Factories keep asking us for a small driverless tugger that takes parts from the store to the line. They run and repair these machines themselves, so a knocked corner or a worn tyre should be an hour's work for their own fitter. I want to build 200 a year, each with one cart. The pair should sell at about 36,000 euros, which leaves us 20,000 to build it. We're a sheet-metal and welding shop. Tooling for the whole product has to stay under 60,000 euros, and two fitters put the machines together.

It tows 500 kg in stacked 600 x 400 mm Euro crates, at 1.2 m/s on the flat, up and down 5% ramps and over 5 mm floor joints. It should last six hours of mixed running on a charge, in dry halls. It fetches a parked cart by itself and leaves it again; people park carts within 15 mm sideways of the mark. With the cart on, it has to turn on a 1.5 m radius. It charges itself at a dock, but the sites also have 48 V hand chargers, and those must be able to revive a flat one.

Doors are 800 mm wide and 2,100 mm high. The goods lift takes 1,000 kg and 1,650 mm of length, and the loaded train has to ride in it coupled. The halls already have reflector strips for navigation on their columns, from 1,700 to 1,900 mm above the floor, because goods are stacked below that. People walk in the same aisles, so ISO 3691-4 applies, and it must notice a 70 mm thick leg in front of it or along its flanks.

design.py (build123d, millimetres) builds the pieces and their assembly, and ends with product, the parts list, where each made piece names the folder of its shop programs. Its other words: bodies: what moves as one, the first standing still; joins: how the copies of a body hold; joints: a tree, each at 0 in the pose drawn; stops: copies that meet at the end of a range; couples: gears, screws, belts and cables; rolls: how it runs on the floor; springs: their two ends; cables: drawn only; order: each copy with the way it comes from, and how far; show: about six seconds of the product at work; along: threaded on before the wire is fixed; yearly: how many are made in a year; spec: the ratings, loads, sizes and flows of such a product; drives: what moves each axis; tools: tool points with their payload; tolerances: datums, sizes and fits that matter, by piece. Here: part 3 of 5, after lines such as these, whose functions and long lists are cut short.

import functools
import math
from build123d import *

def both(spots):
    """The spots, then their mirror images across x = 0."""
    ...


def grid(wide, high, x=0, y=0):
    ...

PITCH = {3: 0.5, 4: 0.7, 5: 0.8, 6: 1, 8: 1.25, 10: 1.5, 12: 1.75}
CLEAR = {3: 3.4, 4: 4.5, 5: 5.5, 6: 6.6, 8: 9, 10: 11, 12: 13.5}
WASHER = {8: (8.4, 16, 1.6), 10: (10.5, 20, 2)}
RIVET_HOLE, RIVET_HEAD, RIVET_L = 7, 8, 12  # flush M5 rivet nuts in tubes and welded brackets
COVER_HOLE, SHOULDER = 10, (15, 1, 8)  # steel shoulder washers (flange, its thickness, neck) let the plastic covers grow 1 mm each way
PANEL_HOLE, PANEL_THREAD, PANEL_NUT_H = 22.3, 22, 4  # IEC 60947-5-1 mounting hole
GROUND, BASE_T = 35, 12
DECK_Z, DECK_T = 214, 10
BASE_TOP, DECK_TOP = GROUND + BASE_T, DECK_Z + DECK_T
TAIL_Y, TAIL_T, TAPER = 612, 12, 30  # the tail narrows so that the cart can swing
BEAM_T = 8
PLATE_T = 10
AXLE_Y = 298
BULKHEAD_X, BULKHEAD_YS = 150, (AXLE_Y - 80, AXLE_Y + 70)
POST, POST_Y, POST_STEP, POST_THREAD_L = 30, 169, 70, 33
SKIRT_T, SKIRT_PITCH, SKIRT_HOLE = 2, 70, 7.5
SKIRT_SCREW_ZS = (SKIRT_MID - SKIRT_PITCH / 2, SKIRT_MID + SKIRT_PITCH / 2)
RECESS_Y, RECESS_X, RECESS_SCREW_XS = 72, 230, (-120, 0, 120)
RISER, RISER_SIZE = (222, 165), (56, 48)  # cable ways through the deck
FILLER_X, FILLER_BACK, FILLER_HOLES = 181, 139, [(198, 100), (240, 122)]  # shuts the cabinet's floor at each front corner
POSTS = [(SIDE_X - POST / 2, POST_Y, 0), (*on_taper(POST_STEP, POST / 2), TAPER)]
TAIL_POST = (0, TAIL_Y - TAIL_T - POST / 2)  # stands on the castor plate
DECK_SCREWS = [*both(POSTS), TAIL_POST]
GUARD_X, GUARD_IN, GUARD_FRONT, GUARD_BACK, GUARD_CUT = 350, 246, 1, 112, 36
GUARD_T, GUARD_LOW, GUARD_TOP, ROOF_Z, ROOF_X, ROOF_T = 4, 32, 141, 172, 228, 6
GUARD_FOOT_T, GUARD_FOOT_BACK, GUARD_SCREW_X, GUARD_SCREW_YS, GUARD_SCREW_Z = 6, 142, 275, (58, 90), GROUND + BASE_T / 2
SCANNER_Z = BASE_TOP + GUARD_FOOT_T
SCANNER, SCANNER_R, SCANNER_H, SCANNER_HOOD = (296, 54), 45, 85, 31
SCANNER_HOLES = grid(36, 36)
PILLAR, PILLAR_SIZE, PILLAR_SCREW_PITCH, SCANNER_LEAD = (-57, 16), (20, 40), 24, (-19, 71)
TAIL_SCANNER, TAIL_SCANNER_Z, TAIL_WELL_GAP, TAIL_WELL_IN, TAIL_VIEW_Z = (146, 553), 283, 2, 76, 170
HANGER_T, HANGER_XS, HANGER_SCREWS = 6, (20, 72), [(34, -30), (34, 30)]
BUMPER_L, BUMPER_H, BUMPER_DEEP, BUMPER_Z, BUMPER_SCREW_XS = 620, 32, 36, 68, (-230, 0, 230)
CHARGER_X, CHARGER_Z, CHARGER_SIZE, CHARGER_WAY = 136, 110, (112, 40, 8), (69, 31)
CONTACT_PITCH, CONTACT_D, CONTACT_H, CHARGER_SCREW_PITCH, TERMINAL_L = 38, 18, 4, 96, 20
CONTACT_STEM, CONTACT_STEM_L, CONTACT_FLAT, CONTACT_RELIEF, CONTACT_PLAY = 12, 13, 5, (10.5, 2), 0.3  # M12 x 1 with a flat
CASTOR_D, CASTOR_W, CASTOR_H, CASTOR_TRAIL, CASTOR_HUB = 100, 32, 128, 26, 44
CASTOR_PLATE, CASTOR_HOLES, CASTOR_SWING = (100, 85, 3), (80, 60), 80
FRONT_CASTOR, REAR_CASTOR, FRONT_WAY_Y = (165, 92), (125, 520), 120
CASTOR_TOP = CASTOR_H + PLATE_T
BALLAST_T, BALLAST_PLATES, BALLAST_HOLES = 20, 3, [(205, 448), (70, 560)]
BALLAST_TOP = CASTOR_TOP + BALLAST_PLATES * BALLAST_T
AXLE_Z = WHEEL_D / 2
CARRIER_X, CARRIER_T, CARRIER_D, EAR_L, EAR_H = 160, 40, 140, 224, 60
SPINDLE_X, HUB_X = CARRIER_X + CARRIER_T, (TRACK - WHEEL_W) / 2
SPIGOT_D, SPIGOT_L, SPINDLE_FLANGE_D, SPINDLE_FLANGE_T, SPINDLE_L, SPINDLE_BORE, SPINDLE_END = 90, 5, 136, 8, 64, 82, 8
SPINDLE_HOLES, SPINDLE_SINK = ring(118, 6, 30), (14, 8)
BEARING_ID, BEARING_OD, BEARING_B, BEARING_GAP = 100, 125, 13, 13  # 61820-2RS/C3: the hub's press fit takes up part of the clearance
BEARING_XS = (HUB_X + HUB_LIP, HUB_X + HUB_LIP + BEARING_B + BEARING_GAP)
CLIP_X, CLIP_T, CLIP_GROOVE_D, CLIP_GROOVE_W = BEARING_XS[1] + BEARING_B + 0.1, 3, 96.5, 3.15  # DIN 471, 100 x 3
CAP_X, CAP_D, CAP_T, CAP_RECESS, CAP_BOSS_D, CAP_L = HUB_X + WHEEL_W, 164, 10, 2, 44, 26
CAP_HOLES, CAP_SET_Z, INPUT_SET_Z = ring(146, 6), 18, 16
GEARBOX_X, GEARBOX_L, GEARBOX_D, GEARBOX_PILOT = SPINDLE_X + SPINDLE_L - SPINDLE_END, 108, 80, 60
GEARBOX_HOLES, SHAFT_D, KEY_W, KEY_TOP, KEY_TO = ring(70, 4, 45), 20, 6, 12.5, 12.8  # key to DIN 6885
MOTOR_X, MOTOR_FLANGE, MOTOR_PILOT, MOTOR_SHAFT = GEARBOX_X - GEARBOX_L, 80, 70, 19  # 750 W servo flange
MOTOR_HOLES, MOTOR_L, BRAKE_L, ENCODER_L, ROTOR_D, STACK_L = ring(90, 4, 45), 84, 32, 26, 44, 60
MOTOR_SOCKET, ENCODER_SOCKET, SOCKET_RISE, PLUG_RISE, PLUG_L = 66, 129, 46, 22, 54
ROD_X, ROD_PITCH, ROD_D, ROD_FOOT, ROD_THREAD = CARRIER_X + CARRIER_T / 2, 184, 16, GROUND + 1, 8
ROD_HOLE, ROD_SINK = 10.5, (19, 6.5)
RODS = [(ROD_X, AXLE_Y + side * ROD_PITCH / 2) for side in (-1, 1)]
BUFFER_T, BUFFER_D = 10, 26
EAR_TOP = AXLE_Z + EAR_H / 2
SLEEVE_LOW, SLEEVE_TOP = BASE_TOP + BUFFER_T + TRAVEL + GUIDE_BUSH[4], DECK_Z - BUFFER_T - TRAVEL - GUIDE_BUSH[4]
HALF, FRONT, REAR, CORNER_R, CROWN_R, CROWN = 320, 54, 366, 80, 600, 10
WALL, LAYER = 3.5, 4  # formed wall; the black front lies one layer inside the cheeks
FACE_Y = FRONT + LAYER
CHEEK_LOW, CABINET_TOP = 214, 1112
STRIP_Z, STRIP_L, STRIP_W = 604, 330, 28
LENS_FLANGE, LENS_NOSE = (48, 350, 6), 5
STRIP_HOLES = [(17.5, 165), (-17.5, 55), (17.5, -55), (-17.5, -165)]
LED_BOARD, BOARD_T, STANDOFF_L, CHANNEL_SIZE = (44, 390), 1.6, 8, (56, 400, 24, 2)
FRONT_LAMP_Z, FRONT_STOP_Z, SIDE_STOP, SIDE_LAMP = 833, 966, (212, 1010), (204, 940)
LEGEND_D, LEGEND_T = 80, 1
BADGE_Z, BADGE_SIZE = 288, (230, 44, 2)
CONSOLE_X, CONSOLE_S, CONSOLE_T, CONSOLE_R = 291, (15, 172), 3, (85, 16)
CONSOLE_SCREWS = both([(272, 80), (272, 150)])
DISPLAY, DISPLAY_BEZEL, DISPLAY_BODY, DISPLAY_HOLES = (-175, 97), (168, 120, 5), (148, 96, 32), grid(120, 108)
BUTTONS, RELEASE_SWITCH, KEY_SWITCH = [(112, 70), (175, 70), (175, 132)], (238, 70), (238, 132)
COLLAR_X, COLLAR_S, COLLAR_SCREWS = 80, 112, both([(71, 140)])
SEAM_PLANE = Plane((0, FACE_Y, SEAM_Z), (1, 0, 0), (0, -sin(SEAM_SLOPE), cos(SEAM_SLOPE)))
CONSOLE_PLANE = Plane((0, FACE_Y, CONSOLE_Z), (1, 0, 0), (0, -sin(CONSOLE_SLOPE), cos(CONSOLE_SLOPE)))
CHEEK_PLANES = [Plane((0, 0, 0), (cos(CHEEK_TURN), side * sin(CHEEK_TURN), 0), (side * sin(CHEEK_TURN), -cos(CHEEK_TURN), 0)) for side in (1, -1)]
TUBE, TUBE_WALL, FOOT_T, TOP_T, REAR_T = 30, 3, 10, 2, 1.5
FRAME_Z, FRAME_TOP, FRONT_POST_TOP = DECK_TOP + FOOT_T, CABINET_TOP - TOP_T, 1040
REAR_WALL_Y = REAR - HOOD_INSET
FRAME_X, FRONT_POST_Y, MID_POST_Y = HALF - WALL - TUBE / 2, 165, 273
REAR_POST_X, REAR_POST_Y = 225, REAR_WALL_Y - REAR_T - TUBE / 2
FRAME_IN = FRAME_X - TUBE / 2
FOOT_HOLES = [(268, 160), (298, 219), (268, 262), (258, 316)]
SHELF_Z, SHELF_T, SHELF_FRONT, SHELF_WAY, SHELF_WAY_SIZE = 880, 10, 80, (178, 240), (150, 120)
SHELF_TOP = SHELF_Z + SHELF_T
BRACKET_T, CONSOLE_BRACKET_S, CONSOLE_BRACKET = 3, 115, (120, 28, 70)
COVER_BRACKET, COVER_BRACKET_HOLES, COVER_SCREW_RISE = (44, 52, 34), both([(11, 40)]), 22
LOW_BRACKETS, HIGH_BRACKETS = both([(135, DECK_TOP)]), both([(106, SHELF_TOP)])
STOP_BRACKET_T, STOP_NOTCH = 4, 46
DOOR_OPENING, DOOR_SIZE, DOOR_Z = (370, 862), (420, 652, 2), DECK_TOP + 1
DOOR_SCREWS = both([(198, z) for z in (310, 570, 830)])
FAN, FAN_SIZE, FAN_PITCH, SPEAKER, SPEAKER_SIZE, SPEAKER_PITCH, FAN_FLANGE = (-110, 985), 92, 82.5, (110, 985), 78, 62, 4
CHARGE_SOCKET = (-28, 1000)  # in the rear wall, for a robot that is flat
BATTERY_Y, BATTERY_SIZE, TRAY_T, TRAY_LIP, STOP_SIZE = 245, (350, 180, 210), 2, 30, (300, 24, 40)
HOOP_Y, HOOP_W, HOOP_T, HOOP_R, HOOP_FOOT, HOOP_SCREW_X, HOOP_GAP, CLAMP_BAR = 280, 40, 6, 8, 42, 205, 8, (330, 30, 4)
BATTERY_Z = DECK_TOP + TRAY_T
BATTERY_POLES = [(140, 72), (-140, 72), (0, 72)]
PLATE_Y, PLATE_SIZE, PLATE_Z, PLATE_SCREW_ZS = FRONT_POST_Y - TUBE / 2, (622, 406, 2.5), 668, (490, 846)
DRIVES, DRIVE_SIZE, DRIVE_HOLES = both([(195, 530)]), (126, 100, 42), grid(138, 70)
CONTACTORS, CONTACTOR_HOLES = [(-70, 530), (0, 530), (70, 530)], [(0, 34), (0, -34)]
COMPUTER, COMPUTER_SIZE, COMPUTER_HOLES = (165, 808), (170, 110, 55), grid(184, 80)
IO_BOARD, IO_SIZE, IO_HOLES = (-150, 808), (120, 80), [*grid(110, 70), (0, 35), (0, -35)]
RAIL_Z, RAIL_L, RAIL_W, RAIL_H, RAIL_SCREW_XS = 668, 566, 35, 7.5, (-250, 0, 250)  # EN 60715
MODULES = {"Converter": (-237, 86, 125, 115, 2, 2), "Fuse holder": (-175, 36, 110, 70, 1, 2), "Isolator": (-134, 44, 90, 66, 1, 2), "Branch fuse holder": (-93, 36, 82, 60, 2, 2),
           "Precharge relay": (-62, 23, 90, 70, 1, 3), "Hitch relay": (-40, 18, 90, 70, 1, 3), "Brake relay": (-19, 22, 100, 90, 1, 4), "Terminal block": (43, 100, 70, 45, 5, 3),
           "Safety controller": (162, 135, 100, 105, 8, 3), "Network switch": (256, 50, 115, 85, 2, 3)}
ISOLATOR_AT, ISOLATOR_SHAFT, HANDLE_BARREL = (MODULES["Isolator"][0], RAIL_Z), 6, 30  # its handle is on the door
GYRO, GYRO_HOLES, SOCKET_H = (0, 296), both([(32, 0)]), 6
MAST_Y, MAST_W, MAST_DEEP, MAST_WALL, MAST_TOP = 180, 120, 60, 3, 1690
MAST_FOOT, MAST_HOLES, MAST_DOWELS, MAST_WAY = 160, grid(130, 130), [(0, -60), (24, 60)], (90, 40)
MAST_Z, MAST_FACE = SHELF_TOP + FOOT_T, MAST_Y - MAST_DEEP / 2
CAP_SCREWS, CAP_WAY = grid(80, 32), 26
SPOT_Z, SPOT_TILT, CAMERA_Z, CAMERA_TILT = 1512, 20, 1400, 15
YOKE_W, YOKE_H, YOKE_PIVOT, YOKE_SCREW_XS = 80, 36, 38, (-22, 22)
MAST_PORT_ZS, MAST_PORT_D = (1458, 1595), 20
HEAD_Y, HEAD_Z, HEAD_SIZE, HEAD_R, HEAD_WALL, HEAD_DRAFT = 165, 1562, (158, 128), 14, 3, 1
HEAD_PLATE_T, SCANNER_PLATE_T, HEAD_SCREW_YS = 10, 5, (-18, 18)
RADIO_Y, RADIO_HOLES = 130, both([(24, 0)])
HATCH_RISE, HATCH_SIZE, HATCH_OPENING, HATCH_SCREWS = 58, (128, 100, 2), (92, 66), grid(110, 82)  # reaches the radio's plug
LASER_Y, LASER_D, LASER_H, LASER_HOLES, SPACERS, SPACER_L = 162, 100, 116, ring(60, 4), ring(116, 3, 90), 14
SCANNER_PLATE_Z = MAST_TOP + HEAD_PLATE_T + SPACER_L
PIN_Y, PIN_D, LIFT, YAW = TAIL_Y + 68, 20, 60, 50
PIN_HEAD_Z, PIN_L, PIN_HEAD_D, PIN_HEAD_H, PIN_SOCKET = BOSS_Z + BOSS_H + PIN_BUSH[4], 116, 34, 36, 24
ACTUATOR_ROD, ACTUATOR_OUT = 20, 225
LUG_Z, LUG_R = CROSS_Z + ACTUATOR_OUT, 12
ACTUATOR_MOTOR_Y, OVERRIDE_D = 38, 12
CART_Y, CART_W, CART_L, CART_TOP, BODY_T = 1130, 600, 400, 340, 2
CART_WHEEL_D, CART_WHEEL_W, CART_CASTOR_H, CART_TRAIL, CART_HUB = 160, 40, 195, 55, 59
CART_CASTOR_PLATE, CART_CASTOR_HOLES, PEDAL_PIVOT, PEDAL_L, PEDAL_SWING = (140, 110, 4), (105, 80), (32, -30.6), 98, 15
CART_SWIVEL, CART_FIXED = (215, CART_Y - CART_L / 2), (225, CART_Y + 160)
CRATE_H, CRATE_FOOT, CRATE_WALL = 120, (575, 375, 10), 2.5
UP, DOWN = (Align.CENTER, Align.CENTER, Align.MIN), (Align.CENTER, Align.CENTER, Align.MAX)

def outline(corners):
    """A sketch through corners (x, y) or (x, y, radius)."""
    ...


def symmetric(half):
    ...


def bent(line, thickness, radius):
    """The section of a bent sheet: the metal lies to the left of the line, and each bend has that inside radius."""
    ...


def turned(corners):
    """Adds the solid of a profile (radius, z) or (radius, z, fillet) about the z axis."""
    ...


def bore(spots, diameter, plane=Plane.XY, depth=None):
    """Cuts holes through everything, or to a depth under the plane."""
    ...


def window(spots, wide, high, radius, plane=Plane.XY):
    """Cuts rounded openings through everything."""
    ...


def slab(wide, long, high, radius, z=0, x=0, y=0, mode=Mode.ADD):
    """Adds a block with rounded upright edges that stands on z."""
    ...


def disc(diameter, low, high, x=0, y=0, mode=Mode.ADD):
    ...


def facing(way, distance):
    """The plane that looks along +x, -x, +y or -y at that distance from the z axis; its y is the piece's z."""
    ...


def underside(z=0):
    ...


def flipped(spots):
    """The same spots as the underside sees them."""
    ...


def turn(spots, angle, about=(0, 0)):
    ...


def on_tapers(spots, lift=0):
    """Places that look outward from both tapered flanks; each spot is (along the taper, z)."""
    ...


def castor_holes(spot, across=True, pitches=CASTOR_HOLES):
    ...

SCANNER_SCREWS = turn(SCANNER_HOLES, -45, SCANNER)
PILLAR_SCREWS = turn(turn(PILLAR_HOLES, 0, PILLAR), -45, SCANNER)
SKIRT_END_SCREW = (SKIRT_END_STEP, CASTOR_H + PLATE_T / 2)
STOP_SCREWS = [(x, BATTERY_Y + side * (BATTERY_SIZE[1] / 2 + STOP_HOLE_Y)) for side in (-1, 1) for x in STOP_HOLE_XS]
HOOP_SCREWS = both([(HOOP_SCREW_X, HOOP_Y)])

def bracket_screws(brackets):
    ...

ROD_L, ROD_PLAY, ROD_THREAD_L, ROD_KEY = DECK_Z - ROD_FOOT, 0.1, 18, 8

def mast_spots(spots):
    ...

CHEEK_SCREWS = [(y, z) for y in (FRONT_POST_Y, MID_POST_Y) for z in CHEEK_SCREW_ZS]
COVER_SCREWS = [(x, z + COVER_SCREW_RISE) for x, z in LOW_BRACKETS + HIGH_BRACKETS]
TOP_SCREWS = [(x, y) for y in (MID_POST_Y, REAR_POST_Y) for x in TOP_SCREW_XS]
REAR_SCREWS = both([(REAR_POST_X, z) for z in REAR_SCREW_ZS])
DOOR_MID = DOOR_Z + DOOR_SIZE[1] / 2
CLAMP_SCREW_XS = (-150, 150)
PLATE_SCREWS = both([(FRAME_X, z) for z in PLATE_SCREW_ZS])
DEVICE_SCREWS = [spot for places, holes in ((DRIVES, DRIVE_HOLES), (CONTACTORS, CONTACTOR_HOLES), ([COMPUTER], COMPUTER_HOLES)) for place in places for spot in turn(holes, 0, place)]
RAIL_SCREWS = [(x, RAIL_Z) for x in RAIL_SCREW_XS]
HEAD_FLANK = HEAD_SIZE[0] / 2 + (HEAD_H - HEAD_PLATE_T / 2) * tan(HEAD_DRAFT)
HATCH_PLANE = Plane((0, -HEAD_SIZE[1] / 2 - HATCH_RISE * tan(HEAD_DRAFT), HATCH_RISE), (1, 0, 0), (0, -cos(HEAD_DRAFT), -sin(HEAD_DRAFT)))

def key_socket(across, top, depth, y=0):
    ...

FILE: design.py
def make_actuator_housing():
    """Hangs from its rear eye at the origin; the motor lies toward +y."""
    with BuildPart() as housing:
        slab(44, 80, 30, 18, z=-44, y=19)
        slab(ACTUATOR_ROD, 20, 24, 2, z=-14)
        disc(PIN_HEAD_D + 2, PIN_HEAD_Z + PIN_HEAD_H + LIFT - LUG_Z, -44)
        disc(38, -102, -44, y=ACTUATOR_MOTOR_Y)
        key_socket(6, -14, 8, ACTUATOR_MOTOR_Y)  # hand override
        disc(ACTUATOR_ROD + 0.1, -ACTUATOR_OUT, -30, mode=Mode.SUBTRACT)
        bore([(0, 0)], 6.2, facing("+x", 0))
    return housing.part


def make_actuator_rod():
    with BuildPart() as rod:
        disc(ACTUATOR_ROD, -10, ACTUATOR_OUT - LIFT - 32)
        chamfer(rod.edges().group_by(Axis.Z)[0], 1.5)
        bore([(0, 0)], 6.2, facing("+x", 0))
    return rod.part


def make_drawbar_sensor():
    with BuildPart() as sensor:
        disc(12, 0, 40)
        disc(10, 40, 50)
    return sensor.part


def panel_barrel(depth):
    """Adds the M22 barrel of a panel device and what lies behind it."""
    disc(PANEL_THREAD, -14, 0)
    if depth > 14:
        disc(PANEL_THREAD - 2, -depth, -14)


def make_stop_body():
    with BuildPart() as body:
        turned([(0, 0), (15, 0), (15, 11, 1.2), (0, 11)])
        panel_barrel(14)
    return body.part


def make_stop_head():
    with BuildPart() as head:
        turned([(0, 11), (9, 11), (9, 18), (20, 18, 1.5), (20, 34, 9), (0, 34)])
    return head.part


def make_stop_contacts():
    with BuildPart() as contacts:
        slab(30, 30, 9, 2, z=-20)
        slab(20, 38, 27, 1, z=-47)
        disc(PANEL_THREAD, -14, 0, mode=Mode.SUBTRACT)  # clips on the barrel
    return contacts.part


def make_stop_legend():
    with BuildPart() as legend:
        disc(LEGEND_D, 0, LEGEND_T)
        bore([(0, 0)], PANEL_HOLE)
    return legend.part


def make_signal_lamp():
    with BuildPart() as lamp:
        turned([(0, 0), (17, 0), (17, 14, 9), (0, 14)])
        panel_barrel(40)
    return lamp.part


def make_push_button():
    with BuildPart() as button:
        turned([(0, 0), (13, 0), (13, 2), (12, 3), (9.5, 3), (9.5, 2), (8.5, 2), (8.5, 5, 0.8), (0, 5)])
        panel_barrel(34)
    return button.part


def make_key_switch():
    with BuildPart() as switch:
        turned([(0, 0), (14, 0), (14, 6), (12.5, 7.5), (0, 7.5)])
        panel_barrel(34)
        extrude(Plane.YZ * symmetric([(4, 7), (4, 12), (10, 14, 2), (10, 28, 6)]), 1, both=True)
    return switch.part


def make_charge_socket():
    with BuildPart() as socket:
        turned([(0, 0), (15, 0), (15, 3), (13, 3), (13, 14, 2), (0, 14)])  # with its cap on
        panel_barrel(34)
    return socket.part


def make_isolator_handle():
    with BuildPart() as handle:
        slab(66, 66, 12, 6)
        disc(44, 12, 18)
        slab(14, 56, 16, 5, z=18)
        panel_barrel(HANDLE_BARREL)
        with Locations((0, 0, -HANDLE_BARREL)):
            Box(ISOLATOR_SHAFT + 0.4, ISOLATOR_SHAFT + 0.4, HANDLE_BARREL, align=UP, mode=Mode.SUBTRACT)
    return handle.part


def make_display():
    with BuildPart() as display:
        slab(*DISPLAY_BEZEL, 5)
        slab(DISPLAY_BEZEL[0] - 14, DISPLAY_BEZEL[1] - 28, 1, 1, z=DISPLAY_BEZEL[2] - 0.6, mode=Mode.SUBTRACT)
        slab(*DISPLAY_BODY, 4, z=-DISPLAY_BODY[2])
        bore(DISPLAY_HOLES, 3, underside(), 4)
    return display.part


def make_fan_frame():
    with BuildPart() as frame:
        for z in (0, 25 - FAN_FLANGE):
            slab(FAN_SIZE, FAN_SIZE, FAN_FLANGE, 4, z=z)
        disc(FAN_SIZE - 0.4, 0, 25)
        bore([(0, 0)], FAN_SIZE - 4)
        disc(37, 0, 3)
        for angle in (0, 90):
            Box(FAN_SIZE - 2, 4, 3, rotation=(0, 0, angle), align=UP)
        bore(grid(FAN_PITCH, FAN_PITCH), 4.3)
    return frame.part


def make_fan_rotor():
    with BuildPart() as rotor:
        turned([(0, 3), (18.5, 3), (18.5, 24, 2), (0, 24)])
        with Locations(*[Rot(0, 0, 360 * k / 7) * Location((28, 0, 14), (45, 0, 0)) for k in range(7)]):
            Box(27, 20, 1.2)
    return rotor.part


def make_speaker():
    with BuildPart() as speaker:
        slab(SPEAKER_SIZE, SPEAKER_SIZE, FAN_FLANGE, 8)
        turned([(0, FAN_FLANGE), (34, FAN_FLANGE), (24, 22), (24, 36), (0, 36)])
        Cone(30, 10, 14, align=UP, mode=Mode.SUBTRACT)
        bore(grid(SPEAKER_PITCH, SPEAKER_PITCH), 4.3)
    return speaker.part


def sockets(spots, z):
    """Adds keyed plug sockets on a face."""
    for x, y in spots:
        slab(13, 11, SOCKET_H, 1.5, z=z, x=x, y=y)


def make_battery():
    with BuildPart() as battery:
        Box(*BATTERY_SIZE, align=UP)
        fillet(battery.edges(), 5)
        sockets(BATTERY_POLES, BATTERY_SIZE[2])
        with BuildSketch(facing("+y", BATTERY_SIZE[1] / 2)):  # grip
            with Locations((0, 0.7 * BATTERY_SIZE[2])):
                RectangleRounded(120, 36, 10)
        extrude(amount=-22, mode=Mode.SUBTRACT)
    return battery.part


DRIVE_SOCKETS = {"plus": (-45, 32), "minus": (-15, 32), "bus": (15, 32), "safe": (45, 32), "logic": (-48, -32), "brake": (-32, -32), "motor": (-15, -32), "encoder": (15, -32), "speed": (45, -32)}
CONTACTOR_SOCKETS, CONTACTOR_H = {"in": (-11, 8), "out": (11, 8), "coil": (0, -12)}, 58
COMPUTER_SOCKETS = {name: (-55 + 22 * k, 0) for k, name in enumerate(("bus", "gyro", "display", "sound", "net", "supply"))}
EAR_T = 3


def make_servo_drive():
    with BuildPart() as drive:
        slab(DRIVE_SIZE[0] + 24, DRIVE_SIZE[1], EAR_T, 3)
        slab(*DRIVE_SIZE, 3)
        sockets(DRIVE_SOCKETS.values(), DRIVE_SIZE[2])
        with Locations(*[(0, y, DRIVE_SIZE[2]) for y in range(-16, 17, 8)]):
            Box(DRIVE_SIZE[0], 4, 16, mode=Mode.SUBTRACT)  # cooling fins
        bore(DRIVE_HOLES, CLEAR[4])
    return drive.part


def make_contactor():
    with BuildPart() as contactor:
        slab(30, 82, EAR_T, 12)
        disc(50, 0, CONTACTOR_H)
        sockets(CONTACTOR_SOCKETS.values(), CONTACTOR_H)
        bore(CONTACTOR_HOLES, CLEAR[4])
    return contactor.part


def make_computer():
    with BuildPart() as computer:
        slab(COMPUTER_SIZE[0] + 28, COMPUTER_SIZE[1], EAR_T, 3)
        slab(*COMPUTER_SIZE, 3)
        sockets(COMPUTER_SOCKETS.values(), COMPUTER_SIZE[2])
        with Locations(*[(0, side * y, COMPUTER_SIZE[2]) for side in (-1, 1) for y in range(16, 49, 8)]):
            Box(COMPUTER_SIZE[0], 4, 20, mode=Mode.SUBTRACT)  # cooling fins
        bore(COMPUTER_HOLES, CLEAR[4])
    return computer.part


def make_mounting_rail():
    with BuildPart() as rail:
        line = [(-RAIL_W / 2, RAIL_H - 1), (-13.5, RAIL_H - 1), (-13.5, 0), (13.5, 0), (13.5, RAIL_H - 1), (RAIL_W / 2, RAIL_H - 1)]
        extrude(Plane.YZ * bent(line, 1, 0.5), RAIL_L / 2, both=True)
        bore([(x, 0) for x in RAIL_SCREW_XS], CLEAR[4])
    return rail.part


def module_sockets(name):
    """Row by row from the lowest."""
    _, wide, high, _, across, up = MODULES[name]
    return [((i - (across - 1) / 2) * (wide - 4) / across, (k - (up - 1) / 2) * (high - 24) / (up - 1)) for k in range(up) for i in range(across)]


def make_module(name):
    _, wide, high, deep, *_ = MODULES[name]
    with BuildPart() as module:
        slab(wide, high, deep, 2, z=RAIL_H)
        for side in (-1, 1):  # its clip grips the rail's lips
            hook = [(RAIL_W / 2, RAIL_H), (RAIL_W / 2, RAIL_H - 1), (RAIL_W / 2 - 1.5, RAIL_H - 1), (RAIL_W / 2 - 1.5, 4), (RAIL_W / 2 + 4, 4), (RAIL_W / 2 + 4, RAIL_H)]
            extrude(Plane.YZ * outline([(side * y, z) for y, z in hook]), wide / 2 - 2, both=True)
        sockets(module_sockets(name), RAIL_H + deep)
    return module.part


def make_isolator():
    switch = make_module("Isolator")
    with BuildPart() as isolator:
        add(switch)
        with Locations((0, 0, RAIL_H)):  # shaft to the handle on the door
            Box(ISOLATOR_SHAFT, ISOLATOR_SHAFT, REAR_WALL_Y - PLATE_Y - RAIL_H - 8, align=UP)
    return isolator.part


def make_gyro():
    with BuildPart() as gyro:
        slab(78, 40, EAR_T, 5)
        slab(50, 40, 24, 3)
        sockets([(0, 0)], 24)
        bore(GYRO_HOLES, CLEAR[4])
    return gyro.part


def pivot_threads():
    for way in ("+x", "-x"):
        bore([(0, 0)], 5, facing(way, YOKE_W / 2), 9)


def make_spot_lamp():
    """Shines along +z from its pivot."""
    with BuildPart() as lamp:
        turned([(0, -20), (26, -20, 4), (34, 4), (36, 30), (36, 34, 1.5), (31, 34), (31, 30), (0, 30)])
        Cylinder(9, YOKE_W, rotation=(0, 90, 0))
        pivot_threads()
    return lamp.part


def make_spot_lens():
    with BuildPart() as lens:
        turned([(0, 30), (31, 30), (31, 34), (18, 39, 30), (0, 39)])
    return lens.part


def make_camera():
    with BuildPart() as camera:
        slab(YOKE_W, 72, 36, 6, z=-18)
        slab(YOKE_W - 14, 40, 1, 6, z=17, mode=Mode.SUBTRACT)
        bore([(-20, 0), (0, 0), (20, 0)], 13, Plane.XY.offset(17), 2)
        pivot_threads()
    return camera.part


def make_radio():
    with BuildPart() as radio:
        slab(76, 28, 60, 4, z=-60)
        bore(RADIO_HOLES, 4, Plane.XY, 8)
    return radio.part


def make_laser_base():
    with BuildPart() as base:
        turned([(0, 0), (LASER_D / 2, 0), (LASER_D / 2, 60, 5), (0, 60)])
        bore(flipped(LASER_HOLES), 5, underside(), 10)
    return base.part


def make_laser_window():
    with BuildPart() as head:
        turned([(0, 60), (LASER_D / 2 - 10, 60), (LASER_D / 2 - 5, LASER_H - 14), (LASER_D / 2 - 3, LASER_H - 14), (LASER_D / 2 - 3, LASER_H, 6), (0, LASER_H)])
    return head.part


def make_crate():
    """Euro container 600 x 400: its foot stands inside the rim that carries it."""
    with BuildPart() as crate:
        wide, long, foot = CRATE_FOOT
        slab(wide, long, CRATE_H + foot, 10, z=-foot)
        for z in (0, CRATE_H - 12):
            slab(CART_W, CART_L, 12 if z else 4, 14, z=z)
        with Locations(*[(x, 0) for x in (-270, -240, -90, 90, 240, 270)]):
            Box(3, CART_L - 2, CRATE_H, align=UP)
        with Locations(*[(0, y) for y in (-170, -140, -80, 80, 140, 170)]):
            Box(CART_W - 2, 3, CRATE_H, align=UP)
        slab(wide - 2 * CRATE_WALL, long - 2 * CRATE_WALL, CRATE_H + foot, 8, z=CRATE_WALL - foot, mode=Mode.SUBTRACT)
        window([(0, CRATE_H - 34)], 110, 30, 14, facing("+x", 0))
    return crate.part


# ---- What each piece is, and where its copies stand

PIECES, PLACES = {}, {}
S235, SHEET, ALUMINIUM = "mild steel S235", "steel DC01", "aluminium 5052-H32"
BLACK, ZINC, BLUE, GREY = "#17171a paint", "zinc steel", "#2f74b5 plastic", "#77777a paint"


def made(name, material, finish, places, **more):
    PIECES[name], PLACES[name] = {"folder": name.lower().replace(" ", "_"), "material": material, "finish": finish, **more}, places


def bought(name, sold_as, places, material=None, finish=None, grams=None, **more):
    facts = {"material": material, "finish": finish, "grams": grams}
    PIECES[name], PLACES[name] = {"bought": sold_as, **{key: value for key, value in facts.items() if value}, **more}, places


def threads(spots, size, start, end, male=False, pitch=None):
    return [{"male": male, "d": size, "pitch": pitch or PITCH[size], "from": [x, y, start], "to": [x, y, end]} for x, y in spots]


def on(bases, spots=((0, 0),), lift=0, turned_by=(0, 0, 0)):
    """The places at those spots of one or several planes or places."""
    bases = [getattr(base, "location", base) for base in (bases if isinstance(bases, list) else [bases])]
    return [base * Location((spot[0], spot[1], lift), turned_by) for base in bases for spot in spots]


def under(bases, spots=((0, 0),), lift=0):
    """The same, upside down."""
    return on(bases, spots, lift, (0, 180, 0))


def level(z):
    return Plane.XY.offset(z)


def forward(y):
    return facing("-y", -y)


def rearward(y):
    return facing("+y", y)


def flanks(x, spots):
    """Places that look outward on both sides; each spot is (y, z)."""
    return on(facing("+x", x), spots) + on(facing("-x", x), [(-y, z) for y, z in spots])


ORIGIN = [(0, 0)]


def rivet_nuts(name, places):
    bought(name, "blind rivet nut M5, small flush head, sheet 0.5-3.5, steel", places, ZINC, ZINC, threads=threads(ORIGIN, 5, -6, -RIVET_L))


# Chassis
made("Base plate", S235, BLACK, on(level(GROUND)))
made("Front beam", S235, BLACK, on(forward(BEAM_T)))
made("Bulkhead", S235, BLACK, on([forward(y + PLATE_T) for y in BULKHEAD_YS]))
made("Tail plate", S235, BLACK, on(forward(TAIL_Y)))
made("Front castor plate", S235, BLACK, on(level(CASTOR_H)))
made("Rear castor plate", S235, BLACK, on(level(CASTOR_H)))

made("Ballast plate", S235, BLACK, [place for k in range(BALLAST_PLATES) for place in on(level(CASTOR_TOP + k * BALLAST_T)) + under(level(CASTOR_TOP + (k + 1) * BALLAST_T))])
bought("Ballast washer", "ISO7089 M10", on(level(BALLAST_TOP), both(BALLAST_HOLES)))
bought("Ballast screw, thread lock", "ISO4017 M10x80", on(PLACES["Ballast washer"], lift=WASHER[10][2]))
made("Chassis post", S235, BLACK, [Location((side * x, y, BASE_TOP), 90 + side * (angle - 90)) for side in (1, -1) for x, y, angle in POSTS])
made("Tail post", S235, BLACK, on(level(CASTOR_TOP), [TAIL_POST]))
made("Left guard", S235, BLACK, on(level(GUARD_LOW)))
made("Right guard", S235, BLACK, on(level(GUARD_LOW)))
made("Left guard foot", S235, BLACK, on(level(BASE_TOP)))
made("Right guard foot", S235, BLACK, on(level(BASE_TOP)))
made("Roof pillar", S235, BLACK, [Location((side * x, y, SCANNER_Z), -45 * side) for side in (1, -1) for x, y in turn([PILLAR], -45, SCANNER)])
made("Guard roof", S235, BLACK, on(level(ROOF_Z)) + under(level(ROOF_Z + ROOF_T)))
made("Deck", S235, BLACK, on(level(DECK_Z)))
made("Deck cable grip", "rubber EPDM", "black rubber", on(level(DECK_Z), [RISER]) + under(level(DECK_TOP), both([RISER])[1:]))
made("Corner filler", "galvanised steel DX51D", ZINC, on(level(DECK_TOP)) + under(level(DECK_TOP + SKIRT_T)))
bought("Filler screw, thread lock", "ISO7380 M5x10", on(level(DECK_TOP + SKIRT_T), both(FILLER_HOLES)))
made("Left side skirt", SHEET, BLACK, on(Plane.XY))
made("Right side skirt", SHEET, BLACK, on(Plane.XY))
made("Recess skirt", SHEET, BLACK, on(level(CASTOR_TOP + 1)))
bought("Floor screw, thread lock", "ISO10642 M6x16", under(level(BASE_TOP), both(PILLAR_SCREWS + SCANNER_SCREWS)))
bought("Guard screw, thread lock", "ISO7380 M6x16", on(forward(GUARD_FRONT), both([(GUARD_SCREW_X, GUARD_SCREW_Z)])) + flanks(GUARD_X, [(y, GUARD_SCREW_Z) for y in GUARD_SCREW_YS]), finish="blackened steel")
bought("Roof screw", "ISO7380 M6x16", on(level(ROOF_Z + ROOF_T), both(PILLAR_SCREWS)), finish="blackened steel")
bought("Deck screw, thread lock", "ISO10642 M10x40", on(level(DECK_TOP), DECK_SCREWS), finish="blackened steel")
bought("Skirt screw, locking patch", "ISO7380 M6x12", [Location((side * x, y, z), 90 + side * (angle - 90)) * facing("+x", POST / 2 + SKIRT_T).location
                                                       for side in (1, -1) for x, y, angle in POSTS for z in SKIRT_SCREW_ZS], finish="blackened steel")
bought("Skirt end screw, locking patch", "ISO7380 M5x10", on_tapers([SKIRT_END_SCREW], SKIRT_T), finish="blackened steel")
bought("Recess screw", "ISO7380 M5x10", on(forward(RECESS_Y), [(x, DECK_Z + DECK_T / 2) for x in RECESS_SCREW_XS]), finish="blackened steel")

made("Scanner hanger", S235, BLACK, [Location((0, TAIL_SCANNER[1], DECK_TOP), angle) for angle in (0, 180)])
SCANNERS = [*[Location((side * SCANNER[0], SCANNER[1], SCANNER_Z), side * 45 - 90) for side in (1, -1)],
            *[Plane((side * TAIL_SCANNER[0], TAIL_SCANNER[1], TAIL_SCANNER_Z), (side, 0, 0), (0, 0, -1)).location for side in (1, -1)]]
SAFETY_SCANNER = "safety laser scanner 275 degrees, 3 m protective field, 24 V 4 W, 2 OSSD"
bought("Safety scanner", SAFETY_SCANNER, SCANNERS, "aluminium", "#e0c020 paint", 600, threads=threads(SCANNER_HOLES, 6, 0, 12))
bought("Safety scanner window", SAFETY_SCANNER, on(SCANNERS, lift=SCANNER_H - 2), "PC", "#0c0c0e plastic", 70)
bought("Tail scanner screw, thread lock", "ISO7380 M6x16", under(SCANNERS[2:], SCANNER_HOLES, -HANGER_T), finish="blackened steel")
bought("Hanger screw, thread lock", "ISO7380 M6x16", on(PLACES["Scanner hanger"], HANGER_SCREWS, HANGER_T), finish="blackened steel")
bought("Bumper rail", "aluminium C-rail 20 x 7 for safety edges", on(forward(0), [(0, BUMPER_Z)]), "aluminium", "aluminium")
bought("Bumper edge", "safety contact edge 32 x 36, EPDM, 24 V, four wires, no end resistor", PLACES["Bumper rail"], "rubber", "black rubber", 460)
bought("Bumper screw", "ISO7380 M5x10", on(PLACES["Bumper rail"], [(x, 0) for x in BUMPER_SCREW_XS], 2))
CHARGER, CONTACTS = on(forward(0), [(CHARGER_X, CHARGER_Z)]), both([(CONTACT_PITCH / 2, 0)])
made("Contact block", "acetal (POM)", "#17171a plastic", CHARGER)
made("Charging contact", "copper", "nickel", on(CHARGER, CONTACTS, CHARGER_SIZE[2]))
bought("Contact nut, thread lock", "thin lock nut M12 x 1, 17 across flats", under(CHARGER, CONTACTS), "brass", "nickel", threads=threads(ORIGIN, CONTACT_STEM, 0, PANEL_NUT_H, pitch=1))
bought("Ring terminal", "crimp ring terminal M6, 90 degrees, 4-6 mm2, with insulating sleeve", under(CHARGER, CONTACTS, CHARGER_SIZE[2] - CONTACT_STEM_L), "copper, tinned", "tin")
bought("Contact screw, thread lock", "ISO4762 M6x8", on(PLACES["Ring terminal"], lift=1))
bought("Contact block screw", "ISO7380 M5x16", on(CHARGER, both([(CHARGER_SCREW_PITCH / 2, 0)]), CHARGER_SIZE[2]), finish="blackened steel")

# Castors: four under the chassis, then the cart's
SWIVELS = both([FRONT_CASTOR]) + both([REAR_CASTOR]) + both([CART_SWIVEL])
CASTOR_AXLES = [(x, y + CASTOR_TRAIL) for x, y in SWIVELS[:4]] + [(x, y + CART_TRAIL) for x, y in SWIVELS[4:]] + both([CART_FIXED])
SWIVEL_CASTOR = "plate castor, swivel, offset 26, polyurethane wheel 100 x 32, plate 100 x 85, rated 150 kg"
CART_CASTOR, BRAKED_CASTOR = (f"plate castor, {kind}, polyurethane wheel 160 x 40, plate 140 x 110, rated 300 kg" for kind in ("swivel, offset 55", "fixed with wheel brake"))
TREAD = ("polyurethane on nylon", "#38383a plastic")
bought("Swivel plate", SWIVEL_CASTOR, on(level(CASTOR_H), SWIVELS[:2]) + on(level(CASTOR_H), SWIVELS[2:4], 0, (0, 0, 90)), ZINC, ZINC, 295)
bought("Swivel fork", SWIVEL_CASTOR, on(level(CASTOR_H), SWIVELS[:4]), ZINC, ZINC, 304)
bought("Castor wheel", SWIVEL_CASTOR, on(level(CASTOR_D / 2), CASTOR_AXLES[:4], 0, (0, 90, 0)), *TREAD, 198)
bought("Cart swivel plate", CART_CASTOR, on(level(CART_CASTOR_H), SWIVELS[4:]), ZINC, ZINC, 723)
bought("Cart swivel fork", CART_CASTOR, PLACES["Cart swivel plate"], ZINC, ZINC, 960)
bought("Cart castor wheel", CART_CASTOR, on(level(CART_WHEEL_D / 2), CASTOR_AXLES[4:6], 0, (0, 90, 0)), *TREAD, 635)
bought("Fixed fork", BRAKED_CASTOR, on(level(CART_CASTOR_H), CASTOR_AXLES[6:]), ZINC, ZINC, 1020)
bought("Brake pedal", BRAKED_CASTOR, on(PLACES["Fixed fork"], [(0, PEDAL_PIVOT[0])], PEDAL_PIVOT[1]), ZINC, ZINC, 140)
bought("Fixed castor wheel", BRAKED_CASTOR, on(level(CART_WHEEL_D / 2), CASTOR_AXLES[6:], 0, (0, 90, 0)), *TREAD, 1024)
bought("Castor screw, thread lock", "ISO4762 M8x12", under(level(CASTOR_H - CASTOR_PLATE[2]), castor_holes(FRONT_CASTOR) + castor_holes(REAR_CASTOR, False)))
bought("Cart castor screw, thread lock", "ISO4762 M10x12",
       under(level(CART_CASTOR_H - CART_CASTOR_PLATE[2]), castor_holes(CART_SWIVEL, True, CART_CASTOR_HOLES) + castor_holes(CART_FIXED, False, CART_CASTOR_HOLES)))

# Drive units: the left one, on +x, comes first
SIDES = {"left": 1, "right": -1}
AXLES = [Plane((0, AXLE_Y, AXLE_Z), (0, side, 0), (side, 0, 0)) for side in SIDES.values()]
WHEEL_BEARING = "thin section bearing 100 x 125 x 13, radial, 18.3 kN, sealed 2RS, clearance C3"
GEARBOX = "planetary gearbox 80, two stages, 25:1, 110 N m, 20 mm keyed shaft"
# The brakes give 600 N at the floor: they hold the train on a 5% ramp (400 N), and can't lock the wheels
SERVO = "servo motor 80 flange, 48 V 750 W, 2.39 N m, 3000 rpm, brake 1.2 N m 24 V, safety encoder 2500 lines, angled plugs"
made("Wheel carrier", S235, ZINC, on(AXLES, lift=CARRIER_X))
bought("Guide bush", "flanged PTFE composite bush 16 x 18 x 17, flange 24 x 1",
       [place for side in SIDES.values() for rods in [[(side * x, y) for x, y in RODS]] for place in on(level(SLEEVE_TOP), rods) + under(level(SLEEVE_LOW), rods)], "steel, PTFE lined", "tin", 8)
made("Spindle", "steel C45", "blackened steel", on(AXLES, lift=SPINDLE_X))
bought("Spindle screw, thread lock", "ISO4762 M8x40", under(AXLES, SPINDLE_HOLES, CARRIER_X + SPINDLE_SINK[1]))
bought("Gearbox case", GEARBOX, on(AXLES, lift=GEARBOX_X), "steel", "blackened steel", 1500,
       threads=threads(GEARBOX_HOLES, 6, 0, -12) + threads(MOTOR_HOLES, 6, -GEARBOX_L, 10 - GEARBOX_L))
bought("Gearbox output", GEARBOX, PLACES["Gearbox case"], "steel", "steel", 650)
bought("Gearbox input", GEARBOX, PLACES["Gearbox case"], "steel", "steel", 450,
       threads=[{"male": False, "d": 5, "pitch": PITCH[5], "from": [0, 16, INPUT_SET_Z - GEARBOX_L], "to": [0, MOTOR_SHAFT / 2, INPUT_SET_Z - GEARBOX_L]}])
bought("Input set screw, thread lock", "ISO4026 M5x6", on([case * facing("+y", MOTOR_SHAFT / 2 + 6).location for case in PLACES["Gearbox case"]], [(0, INPUT_SET_Z - GEARBOX_L)]))
bought("Gearbox screw, thread lock", "ISO4762 M6x16", on(AXLES, GEARBOX_HOLES, SPINDLE_X + SPINDLE_L))
bought("Servo housing", SERVO, on(AXLES, lift=MOTOR_X), "aluminium", BLACK, 600)
bought("Servo stator", SERVO, PLACES["Servo housing"], "steel", "copper", 1150)
bought("Servo rotor", SERVO, PLACES["Servo housing"], "steel", "steel", 850)
bought("Servo brake", SERVO, PLACES["Servo housing"], "steel", BLACK, 700)
bought("Servo encoder", SERVO, PLACES["Servo housing"], "PA6-GF30", "black plastic", 150)
bought("Servo plug", SERVO, on(level(AXLE_Z + SOCKET_RISE), both([(MOTOR_X - along, AXLE_Y) for along in (MOTOR_SOCKET, ENCODER_SOCKET)])), "zinc", "nickel", 60)
bought("Motor screw, thread lock", "ISO4762 M6x16", under(AXLES, MOTOR_HOLES, MOTOR_X - 8))
made("Wheel hub", "cast iron", "blackened steel", on(AXLES, lift=HUB_X))
made("Tyre", "TPU", "#38383a plastic", PLACES["Wheel hub"])
bought("Bearing inner ring", WHEEL_BEARING, [axle.offset(x).location for axle in AXLES for x in BEARING_XS], "bearing steel", "ground steel", 145)
bought("Bearing outer ring", WHEEL_BEARING, PLACES["Bearing inner ring"], "bearing steel", "ground steel", 162)
made("Outer spacer", S235, "steel", on(AXLES, lift=BEARING_XS[0] + BEARING_B))
made("Inner spacer", S235, "steel", PLACES["Outer spacer"])
bought("Circlip", "shaft circlip DIN 471 100 x 3, groove 96.5 x 3.15", on(AXLES, lift=CLIP_X), "spring steel", "blackened steel", flexible=True)
made("Drive cap", "steel C45", "blackened steel", on(AXLES, lift=CAP_X))
bought("Cap screw, thread lock", "ISO7380 M6x20", on(AXLES, CAP_HOLES, CAP_X + CAP_T))
bought("Cap set screw, thread lock", "ISO4026 M6x10", on([cap * facing("+x", KEY_TOP + 10).location for cap in PLACES["Drive cap"]], [(0, CAP_SET_Z)]))
made("Guide rod", "steel C45", "ground steel", on(level(ROD_FOOT), both(RODS)), threads=threads(ORIGIN, ROD_THREAD, ROD_L, ROD_L - ROD_THREAD_L))
bought("Rod washer", "ISO7089 M8", on(level(DECK_TOP - ROD_SINK[1]), both(RODS)))
bought("Rod screw, thread lock", "ISO7380 M8x20", on(PLACES["Rod washer"], lift=WASHER[8][2]))
made("Buffer ring", "rubber", "black rubber", on([level(BASE_TOP), level(DECK_Z - BUFFER_T)], both(RODS)))
made("Stop sleeve", S235, ZINC, on(level(SLEEVE_LOW), both(RODS)))
made("Suspension spring", "spring steel", ZINC, on(level(EAR_TOP), both(RODS)))

# Cabinet frame
made("Frame foot", S235, BLACK, on(level(DECK_TOP)) + under(level(FRAME_Z)))
made("Front post", S235, BLACK, [Location((side * FRAME_X, FRONT_POST_Y, FRAME_Z), 90 - 90 * side) for side in (1, -1)])
made("Middle post", S235, BLACK, [Location((side * FRAME_X, MID_POST_Y, FRAME_Z), 90 - 90 * side) for side in (1, -1)])
made("Rear post", S235, BLACK, on(level(FRAME_Z), both([(REAR_POST_X, REAR_POST_Y)]), 0, (0, 0, 90)))
made("Middle rail", S235, BLACK, on(facing("+x", -FRAME_IN), [(MID_POST_Y, FRAME_TOP - TUBE / 2)]))
made("Rear rail", S235, BLACK, on(facing("+x", TUBE / 2 - REAR_POST_X), [(REAR_POST_Y, FRAME_TOP - TUBE / 2)]))
made("Mast shelf", S235, BLACK, on(level(SHELF_Z)))
made("Console bracket", S235, BLACK, [CONSOLE_PLANE.location * Location((side * FRAME_IN, CONSOLE_BRACKET_S, -WALL), 90 - 90 * side) for side in (1, -1)])
made("Cover bracket", S235, ZINC, [Pos(x, FACE_Y + WALL, z) for x, z in LOW_BRACKETS])
made("Stop bracket", S235, ZINC, [Pos(0, FACE_Y + WALL, SHELF_TOP)])
bought("Bracket clinch nut", "CLINCH M5", [place for brackets, thickness in ((LOW_BRACKETS, BRACKET_T), (HIGH_BRACKETS, STOP_BRACKET_T))
                                           for place in under(forward(FACE_Y + WALL), [(x, z + COVER_SCREW_RISE) for x, z in brackets], -thickness)])
bought("Tube plug", "ribbed push-in plug for square tube 30 x 30 x 3", on(level(FRONT_POST_TOP), both([(FRAME_X, FRONT_POST_Y)])), "LDPE", "black plastic")
bought("Frame screw, thread lock", "ISO4762 M10x20", on(level(FRAME_Z), both(FOOT_HOLES)))
bought("Cover bracket screw, thread lock", "ISO7380 M6x12", on(level(DECK_TOP + BRACKET_T), bracket_screws(LOW_BRACKETS)) + on(level(SHELF_TOP + STOP_BRACKET_T), bracket_screws(HIGH_BRACKETS)))

# Battery
made("Battery tray", "galvanised steel DX51D", ZINC, on(level(DECK_TOP), [(0, BATTERY_Y)]))
made("Battery stop", "galvanised steel DX51D", ZINC, [Location((0, BATTERY_Y + side * BATTERY_SIZE[1] / 2, BATTERY_Z), 90 - 90 * side) for side in (-1, 1)])
made("Battery hoop", S235, ZINC, on(level(DECK_TOP), [(0, HOOP_Y)]))
bought("Battery", "LiFePO4 battery 48 V 40 Ah, 1920 Wh, steel case, with protection board and thermistors", on(level(BATTERY_Z), [(0, BATTERY_Y)]), "steel", "#30343a paint", 22000)
bought("Battery stop screw", "ISO7380 M6x12", on(level(BATTERY_Z + TRAY_T), STOP_SCREWS))
bought("Hoop screw", "ISO7380 M6x16", on(level(DECK_TOP + HOOP_T), HOOP_SCREWS))
made("Clamp bar", S235, ZINC, on(level(BATTERY_Z + BATTERY_SIZE[2]), [(0, HOOP_Y)]))
bought("Battery clamp screw, thread lock", "ISO4762 M6x16", on(PLACES["Clamp bar"], [(x, 0) for x in CLAMP_SCREW_XS], CLAMP_BAR[2] + 16))

# Electrical plate
PANEL = rearward(PLATE_Y)
STANDOFF = dict(material="brass", finish="brass", threads=threads(ORIGIN, 3, 0, -6, male=True) + threads(ORIGIN, 3, STANDOFF_L, STANDOFF_L - 6))
STANDOFF_NAME = "brass standoff M3 x 8 with 6 mm stud"
made("Electrical plate", "galvanised steel DX51D", ZINC, on(PANEL))
bought("Plate screw, locking patch", "ISO7380 M5x16", under(PANEL, PLATE_SCREWS, -PLATE_SIZE[2]))
rivet_nuts("Plate rivet nut", under(PANEL, PLATE_SCREWS))
bought("Device clinch nut", "CLINCH M4", under(PANEL, DEVICE_SCREWS + RAIL_SCREWS, -PLATE_SIZE[2]))
bought("Board clinch nut", "CLINCH M3", under(PANEL, turn(IO_HOLES, 0, IO_BOARD), -PLATE_SIZE[2]))
bought("Servo drive", "servo drive 48 V, 20 A rated, 60 A peak, separate 24 V supplies for logic and brake, CANopen, STO, brake output and release input, encoder output", on(PANEL, DRIVES), "aluminium", "#2a2c30 paint", 750)
bought("Contactor", "DC contactor 48 V 100 A, coil 24 V, with mirror contact", on(PANEL, CONTACTORS), "PA6-GF30", "black plastic", 330)
bought("Computer", "fanless navigation computer 24 V 35 W, CAN, RS-485, Ethernet, touch panel port, audio", on(PANEL, [COMPUTER]), "aluminium", "aluminium", 1400)
bought("Device screw, thread lock", "ISO7380 M4x8", on(PANEL, DEVICE_SCREWS, EAR_T))
bought("Mounting rail", "top-hat rail EN 60715 35 x 7.5", on(PANEL, [(0, RAIL_Z)]), ZINC, ZINC)
bought("Rail screw", "ISO7380 M4x6", on(PANEL, RAIL_SCREWS, 1))
for module, sold_as, colour, grams in (("Fuse holder", "fuse holder 22 x 58 with fuse 63 A 80 V DC", "#d8d8d2", 210), ("Isolator", "battery isolator switch 48 V DC 100 A, with shaft for a door handle", "#d8d8d2", 260),
                                       ("Branch fuse holder", "fuse holder 10 x 38, two poles, with fuses 16 A and 32 A 80 V DC", "#d8d8d2", 120),
                                       ("Precharge relay", "precharge relay 48 V with resistor 22 ohm 50 W, coil 24 V", "#55585c", 160), ("Converter", "DC-DC converter 48 V to 24 V 20 A 480 W, isolated, remote on/off, low-voltage cut-off", "#a8aaac", 1350),
                                       ("Terminal block", "distribution terminal block 125 A, 0 V and fused 24 V", "#8a8c90", 320), ("Safety controller", "safety controller 24 V, 32 inputs, 16 outputs, test pulses for a four-wire edge, speed monitor for 2 encoders", "#e0c020", 720),
                                       ("Hitch relay", "force-guided relay, 2 NO and 1 NC, 24 V 6 A, coil 24 V", "#e0c020", 90),
                                       ("Brake relay", "safety relay, two force-guided relays in series, 2 NO paths and 1 NC, 24 V 6 A, coil 24 V", "#e0c020", 170), ("Network switch", "Ethernet switch 24 V 5 W, five ports, PoE budget 30 W", "#2a2c30", 380)):
    bought(module, f"{sold_as}, with rail clip", on(PANEL, [(MODULES[module][0], RAIL_Z)]), "PC", f"{colour} plastic", grams)
made("IO board", "FR4", "green plastic", on(PANEL, [IO_BOARD], STANDOFF_L))
bought("Board standoff", STANDOFF_NAME, on(PANEL, turn(IO_HOLES, 0, IO_BOARD)), **STANDOFF)
bought("Board screw", "ISO7380 M3x6", on(PLACES["IO board"], IO_HOLES, BOARD_T))
bought("Gyro", "inertial sensor 24 V 1 W, RS-485", on(level(SHELF_TOP), [GYRO]), "aluminium", "#b03020 paint", 110)
bought("Gyro screw", "ISO7380 M4x8", on(PLACES["Gyro"], GYRO_HOLES, EAR_T))

# Covers and console
CONSOLE_SEAT = CONSOLE_PLANE.offset(0.1)  # room for the plate's coat
FACE, CONSOLE, BACK = forward(FACE_Y), CONSOLE_SEAT.offset(CONSOLE_T), rearward(REAR_WALL_Y)
made("Left cheek", "ABS", BLUE, on(CHEEK_PLANES[0]))
made("Right cheek", "ABS", BLUE, on(CHEEK_PLANES[1]))
made("Front cover", "ABS", "#1b1c1e plastic", on(Plane.XZ))
made("Hood", "ABS", "#222325 plastic", on(SEAM_PLANE))
made("Console plate", ALUMINIUM, GREY, on(CONSOLE_SEAT))
made("Mast collar", ALUMINIUM, GREY, on(CONSOLE))
made("Top plate", SHEET, BLACK, on(level(FRAME_TOP)))
made("Rear wall", SHEET, BLACK, on(BACK))
made("Service door", SHEET, BLACK, on(BACK, [(0, DOOR_MID)]))
made("Badge", "acrylic", "#8c8e90 plastic", on(FACE, [(0, BADGE_Z)]))
for washer, places in (("Cheek washer", flanks(HALF, CHEEK_SCREWS)), ("Cover washer", on(FACE, COVER_SCREWS))):
    bought(washer, "steel shoulder washer M5, flange 15 x 1, neck 8 x 3.5", places, "steel", "blackened steel")
bought("Cheek screw, locking patch", "ISO7380 M5x16", on(PLACES["Cheek washer"], lift=SHOULDER[1]), finish="blackened steel")
bought("Cover screw, locking patch", "ISO7380 M5x12", on(PLACES["Cover washer"], lift=SHOULDER[1]), finish="blackened steel")
bought("Console screw, locking patch", "ISO7380 M5x20", on(CONSOLE, CONSOLE_SCREWS))
bought("Collar screw", "ISO7380 M4x10", on(CONSOLE, COLLAR_SCREWS, CONSOLE_T))
bought("Collar clinch nut", "CLINCH M4", under(CONSOLE_SEAT, COLLAR_SCREWS))
rivet_nuts("Cheek rivet nut", flanks(HALF - WALL, CHEEK_SCREWS))
rivet_nuts("Console rivet nut", on(CONSOLE_PLANE, CONSOLE_SCREWS, -WALL))
rivet_nuts("Top rivet nut", on(level(FRAME_TOP), TOP_SCREWS))
rivet_nuts("Rear rivet nut", on(BACK, REAR_SCREWS, -REAR_T))
bought("Top screw, locking patch", "ISO7380 M5x16", on(level(CABINET_TOP), TOP_SCREWS), finish="blackened steel")
bought("Door clinch nut", "CLINCH M5", under(BACK, DOOR_SCREWS, -REAR_T))
bought("Door screw, locking patch", "ISO7380 M5x10", on(BACK, DOOR_SCREWS, DOOR_SIZE[2]), finish="blackened steel")
bought("Rear wall screw, locking patch", "ISO7380 M5x16", on(BACK, REAR_SCREWS), finish="blackened steel")

STRIP = on(forward(FACE_Y + WALL), [(0, STRIP_Z)])
LED_LIFT = -LENS_FLANGE[2] - STANDOFF_L - BOARD_T
made("Light lens", "acrylic", "#7dff9a plastic", STRIP)
made("LED board", "FR4", "white plastic", on(STRIP, lift=LED_LIFT))
made("Light channel", ALUMINIUM, "aluminium", on(STRIP, lift=LED_LIFT - STANDOFF_L - CHANNEL_SIZE[3]))
bought("Lens standoff", STANDOFF_NAME, under(STRIP, STRIP_HOLES, -LENS_FLANGE[2]), **STANDOFF)
bought("Channel standoff", STANDOFF_NAME, under(STRIP, STRIP_HOLES, LED_LIFT), **STANDOFF)
bought("Channel screw", "ISO7380 M3x6", under(PLACES["Light channel"], STRIP_HOLES))

BARREL = dict(threads=threads(ORIGIN, PANEL_THREAD, 0, -14, male=True, pitch=1))
EMERGENCY_STOP = "emergency stop mushroom 40 mm, twist release, for a 22.3 hole"
bought("Stop legend", "yellow legend disc 80 mm for 22 mm stop buttons", on(FACE, [(0, FRONT_STOP_Z)]) + flanks(HALF, [SIDE_STOP]), "PVC", "#e0b820 plastic")
bought("Emergency stop", EMERGENCY_STOP, on(PLACES["Stop legend"], lift=LEGEND_T), "PA6", "black plastic", 18, **BARREL)
bought("Emergency stop head", EMERGENCY_STOP, PLACES["Emergency stop"], "PA6", "#c0281e plastic", 14)
bought("Stop contact block", "clip-on contact block 2 NC, positive opening, 24 V 3 A", PLACES["Emergency stop"], "PA6", "black plastic", 24)
bought("Signal lamp", "signal lamp 22 mm, green LED, 24 V 20 mA", on(FACE, [(0, FRONT_LAMP_Z)]) + flanks(HALF, [SIDE_LAMP]), "PC", "#7dff9a plastic", 22, **BARREL)
bought("Push button", "panel push button 22 mm, stainless, 1 NO, 24 V 3 A", on(CONSOLE, BUTTONS), "stainless steel", "stainless steel", 30, **BARREL)
bought("Key switch", "key selector switch 22 mm, 2 NO, 24 V 3 A", on(CONSOLE, [KEY_SWITCH]), "zinc", "chrome", 48, **BARREL)
bought("Brake release switch", "panel push button 22 mm, stainless, spring return, 3 NO, 24 V 3 A", on(CONSOLE, [RELEASE_SWITCH]), "stainless steel", "stainless steel", 36, **BARREL)
bought("Charge socket", "panel socket 22 mm for a hand charger, 2 poles, 60 V DC 32 A, touch-proof, with cap", on(BACK, [CHARGE_SOCKET]), "PA6", "black plastic", 35, **BARREL)
bought("Isolator handle", "door-coupled rotary handle for a 6 mm shaft, lockable, for a 22.3 hole", on(BACK, [ISOLATOR_AT], DOOR_SIZE[2]), "PA6", "#c0281e plastic", 95, **BARREL)
PANEL_NUT = ("panel nut M22 x 1", "brass", "nickel")
for nut, places in (("Stop nut", under(PLACES["Stop legend"], lift=-WALL)), ("Lamp nut", under(PLACES["Signal lamp"], lift=-WALL)),
                    ("Button nut", under(CONSOLE_SEAT, [*BUTTONS, RELEASE_SWITCH, KEY_SWITCH])), ("Rear panel nut", under(BACK, [CHARGE_SOCKET], -REAR_T) + under(BACK, [ISOLATOR_AT]))):
    bought(nut, PANEL_NUT[0], places, *PANEL_NUT[1:], threads=threads(ORIGIN, PANEL_THREAD, 0, PANEL_NUT_H, pitch=1))
bought("Display", "touch panel 7 inch, 24 V 7 W, with M3 brass inserts", on(CONSOLE, [DISPLAY]), "ABS", "#2c2e33 plastic", 480, threads=threads(DISPLAY_HOLES, 3, 0, 4))
bought("Display screw", "ISO7380 M3x6", under(PLACES["Display"], DISPLAY_HOLES, -CONSOLE_T))
AXIAL_FAN, FAN_HOLES, SPEAKER_HOLES = "axial fan 92 x 92 x 25, 24 V 3 W, 87 m3/h", grid(FAN_PITCH, FAN_PITCH), grid(SPEAKER_PITCH, SPEAKER_PITCH)
bought("Fan frame", AXIAL_FAN, on(forward(REAR_WALL_Y - REAR_T), [FAN]), "PBT-GF30", "black plastic", 55)
bought("Fan rotor", AXIAL_FAN, PLACES["Fan frame"], "PBT-GF30", "black plastic", 45)
bought("Speaker", "speaker 78 mm, 8 ohm 10 W", on(forward(REAR_WALL_Y - REAR_T), [SPEAKER]), "steel", "black plastic", 210)
bought("Fan screw", "ISO7380 M4x12", under(PLACES["Fan frame"], FAN_HOLES, -REAR_T) + under(PLACES["Speaker"], SPEAKER_HOLES, -REAR_T), finish="blackened steel")
bought("Fan lock nut", "ISO10511 M4", under(PLACES["Fan screw"], lift=-REAR_T - FAN_FLANGE))

# Mast and head
PIVOTS = [{"male": False, "d": 5, "pitch": PITCH[5], "from": [side * YOKE_W / 2, 0, 0], "to": [side * (YOKE_W / 2 - 9), 0, 0]} for side in (1, -1)]
BLUE_SPOT, NAVIGATION_LASER = "blue spot LED lamp 24 V 10 W", "navigation laser scanner 360 degrees, 30 m, 24 V 10 W, Ethernet"
made("Mast foot", S235, BLACK, on(level(SHELF_TOP), [(0, MAST_Y)]))
made("Mast tube", S235, BLACK, on(level(MAST_Z), [(0, MAST_Y)]))
made("Mast cap", S235, BLACK, on(level(MAST_TOP - FOOT_T), [(0, MAST_Y)]))
bought("Mast dowel", "ISO2338 8x20", on(level(SHELF_Z), mast_spots(MAST_DOWELS)))
bought("Mast screw, thread lock", "ISO4762 M10x20", on(level(MAST_Z), mast_spots(MAST_HOLES)))
made("Mast cable grip", "rubber EPDM", "black rubber", on(level(SHELF_Z), [(0, MAST_Y)]))
bought("Grommet", "push-in cable grommet, EPDM, 20 hole, 14 bore, 3 wall", on(forward(MAST_FACE), [(0, z) for z in MAST_PORT_ZS]), "rubber", "black rubber")
made("Tilt bracket", S235, BLACK, [Pos(0, MAST_FACE, z) for z in (SPOT_Z, CAMERA_Z)])
rivet_nuts("Mast rivet nut", on(forward(MAST_FACE), [(x, z) for z in (SPOT_Z, CAMERA_Z) for x in YOKE_SCREW_XS]))
bought("Bracket screw, locking patch", "ISO7380 M5x16", on(PLACES["Mast rivet nut"], lift=BRACKET_T), finish="blackened steel")
bought("Spot lamp", BLUE_SPOT, on(forward(MAST_FACE - YOKE_PIVOT), [(0, SPOT_Z)], 0, (SPOT_TILT, 0, 0)), "aluminium", BLACK, 260, threads=PIVOTS)
bought("Spot lamp lens", BLUE_SPOT, PLACES["Spot lamp"], "PC", "#4a55ff plastic", 25)
bought("Camera", "depth camera, Ethernet, PoE 6 W", on(forward(MAST_FACE - YOKE_PIVOT), [(0, CAMERA_Z)], 0, (CAMERA_TILT, 0, 0)), "aluminium", BLACK, 320, threads=PIVOTS)
bought("Pivot screw, thread lock", "ISO7380 M5x10", flanks(YOKE_W / 2 + BRACKET_T, [(MAST_FACE - YOKE_PIVOT, z) for z in (SPOT_Z, CAMERA_Z)]), finish="blackened steel")
made("Head shell", "ABS", "#17171a plastic", on(level(HEAD_Z), [(0, HEAD_Y)]))
HATCH = PLACES["Head shell"][0] * HATCH_PLANE.location
made("Head hatch", "ABS", "#17171a plastic", on(HATCH))
rivet_nuts("Hatch rivet nut", on(HATCH, HATCH_SCREWS))
bought("Hatch screw, locking patch", "ISO7380 M5x16", on(HATCH, HATCH_SCREWS, HATCH_SIZE[2]), finish="blackened steel")
made("Head plate", ALUMINIUM, BLACK, on(level(MAST_TOP)))
made("Scanner plate", ALUMINIUM, BLACK, on(level(SCANNER_PLATE_Z), [(0, LASER_Y)]))
bought("Shell screw", "ISO7380 M4x12", flanks(HEAD_FLANK + 0.06, [(HEAD_Y + y, MAST_TOP + HEAD_PLATE_T / 2) for y in HEAD_SCREW_YS]), finish="blackened steel")

bought("Head screw", "ISO7380 M6x20", on(level(MAST_TOP + HEAD_PLATE_T), mast_spots(CAP_SCREWS)), finish="blackened steel")
bought("Radio", "Wi-Fi client with built-in aerials, Ethernet, PoE 4 W, with M4 brass inserts", on(level(MAST_TOP), [(0, RADIO_Y)]), "ABS", "#d8d8d2 plastic", 120, threads=threads(RADIO_HOLES, 4, 0, -8))
bought("Radio screw", "ISO7380 M4x16", on(PLACES["Radio"], RADIO_HOLES, HEAD_PLATE_T), finish="blackened steel")
bought("Spacer", "aluminium spacer 12 x 6.4 x 14", on(PLACES["Scanner plate"], SPACERS, -SPACER_L), "aluminium", "aluminium")
bought("Spacer screw", "ISO7380 M6x30", on(PLACES["Scanner plate"], SPACERS, SCANNER_PLATE_T), finish="blackened steel")
bought("Navigation scanner", NAVIGATION_LASER, on(PLACES["Scanner plate"], lift=SCANNER_PLATE_T), "aluminium", "#2a2c30 paint", 700, threads=threads(LASER_HOLES, 5, 0, 10))
bought("Navigation scanner window", NAVIGATION_LASER, PLACES["Navigation scanner"], "PC", "#0c0c0e plastic", 150)
bought("Navigation scanner screw", "ISO7380 M5x12", under(PLACES["Scanner plate"], LASER_HOLES))
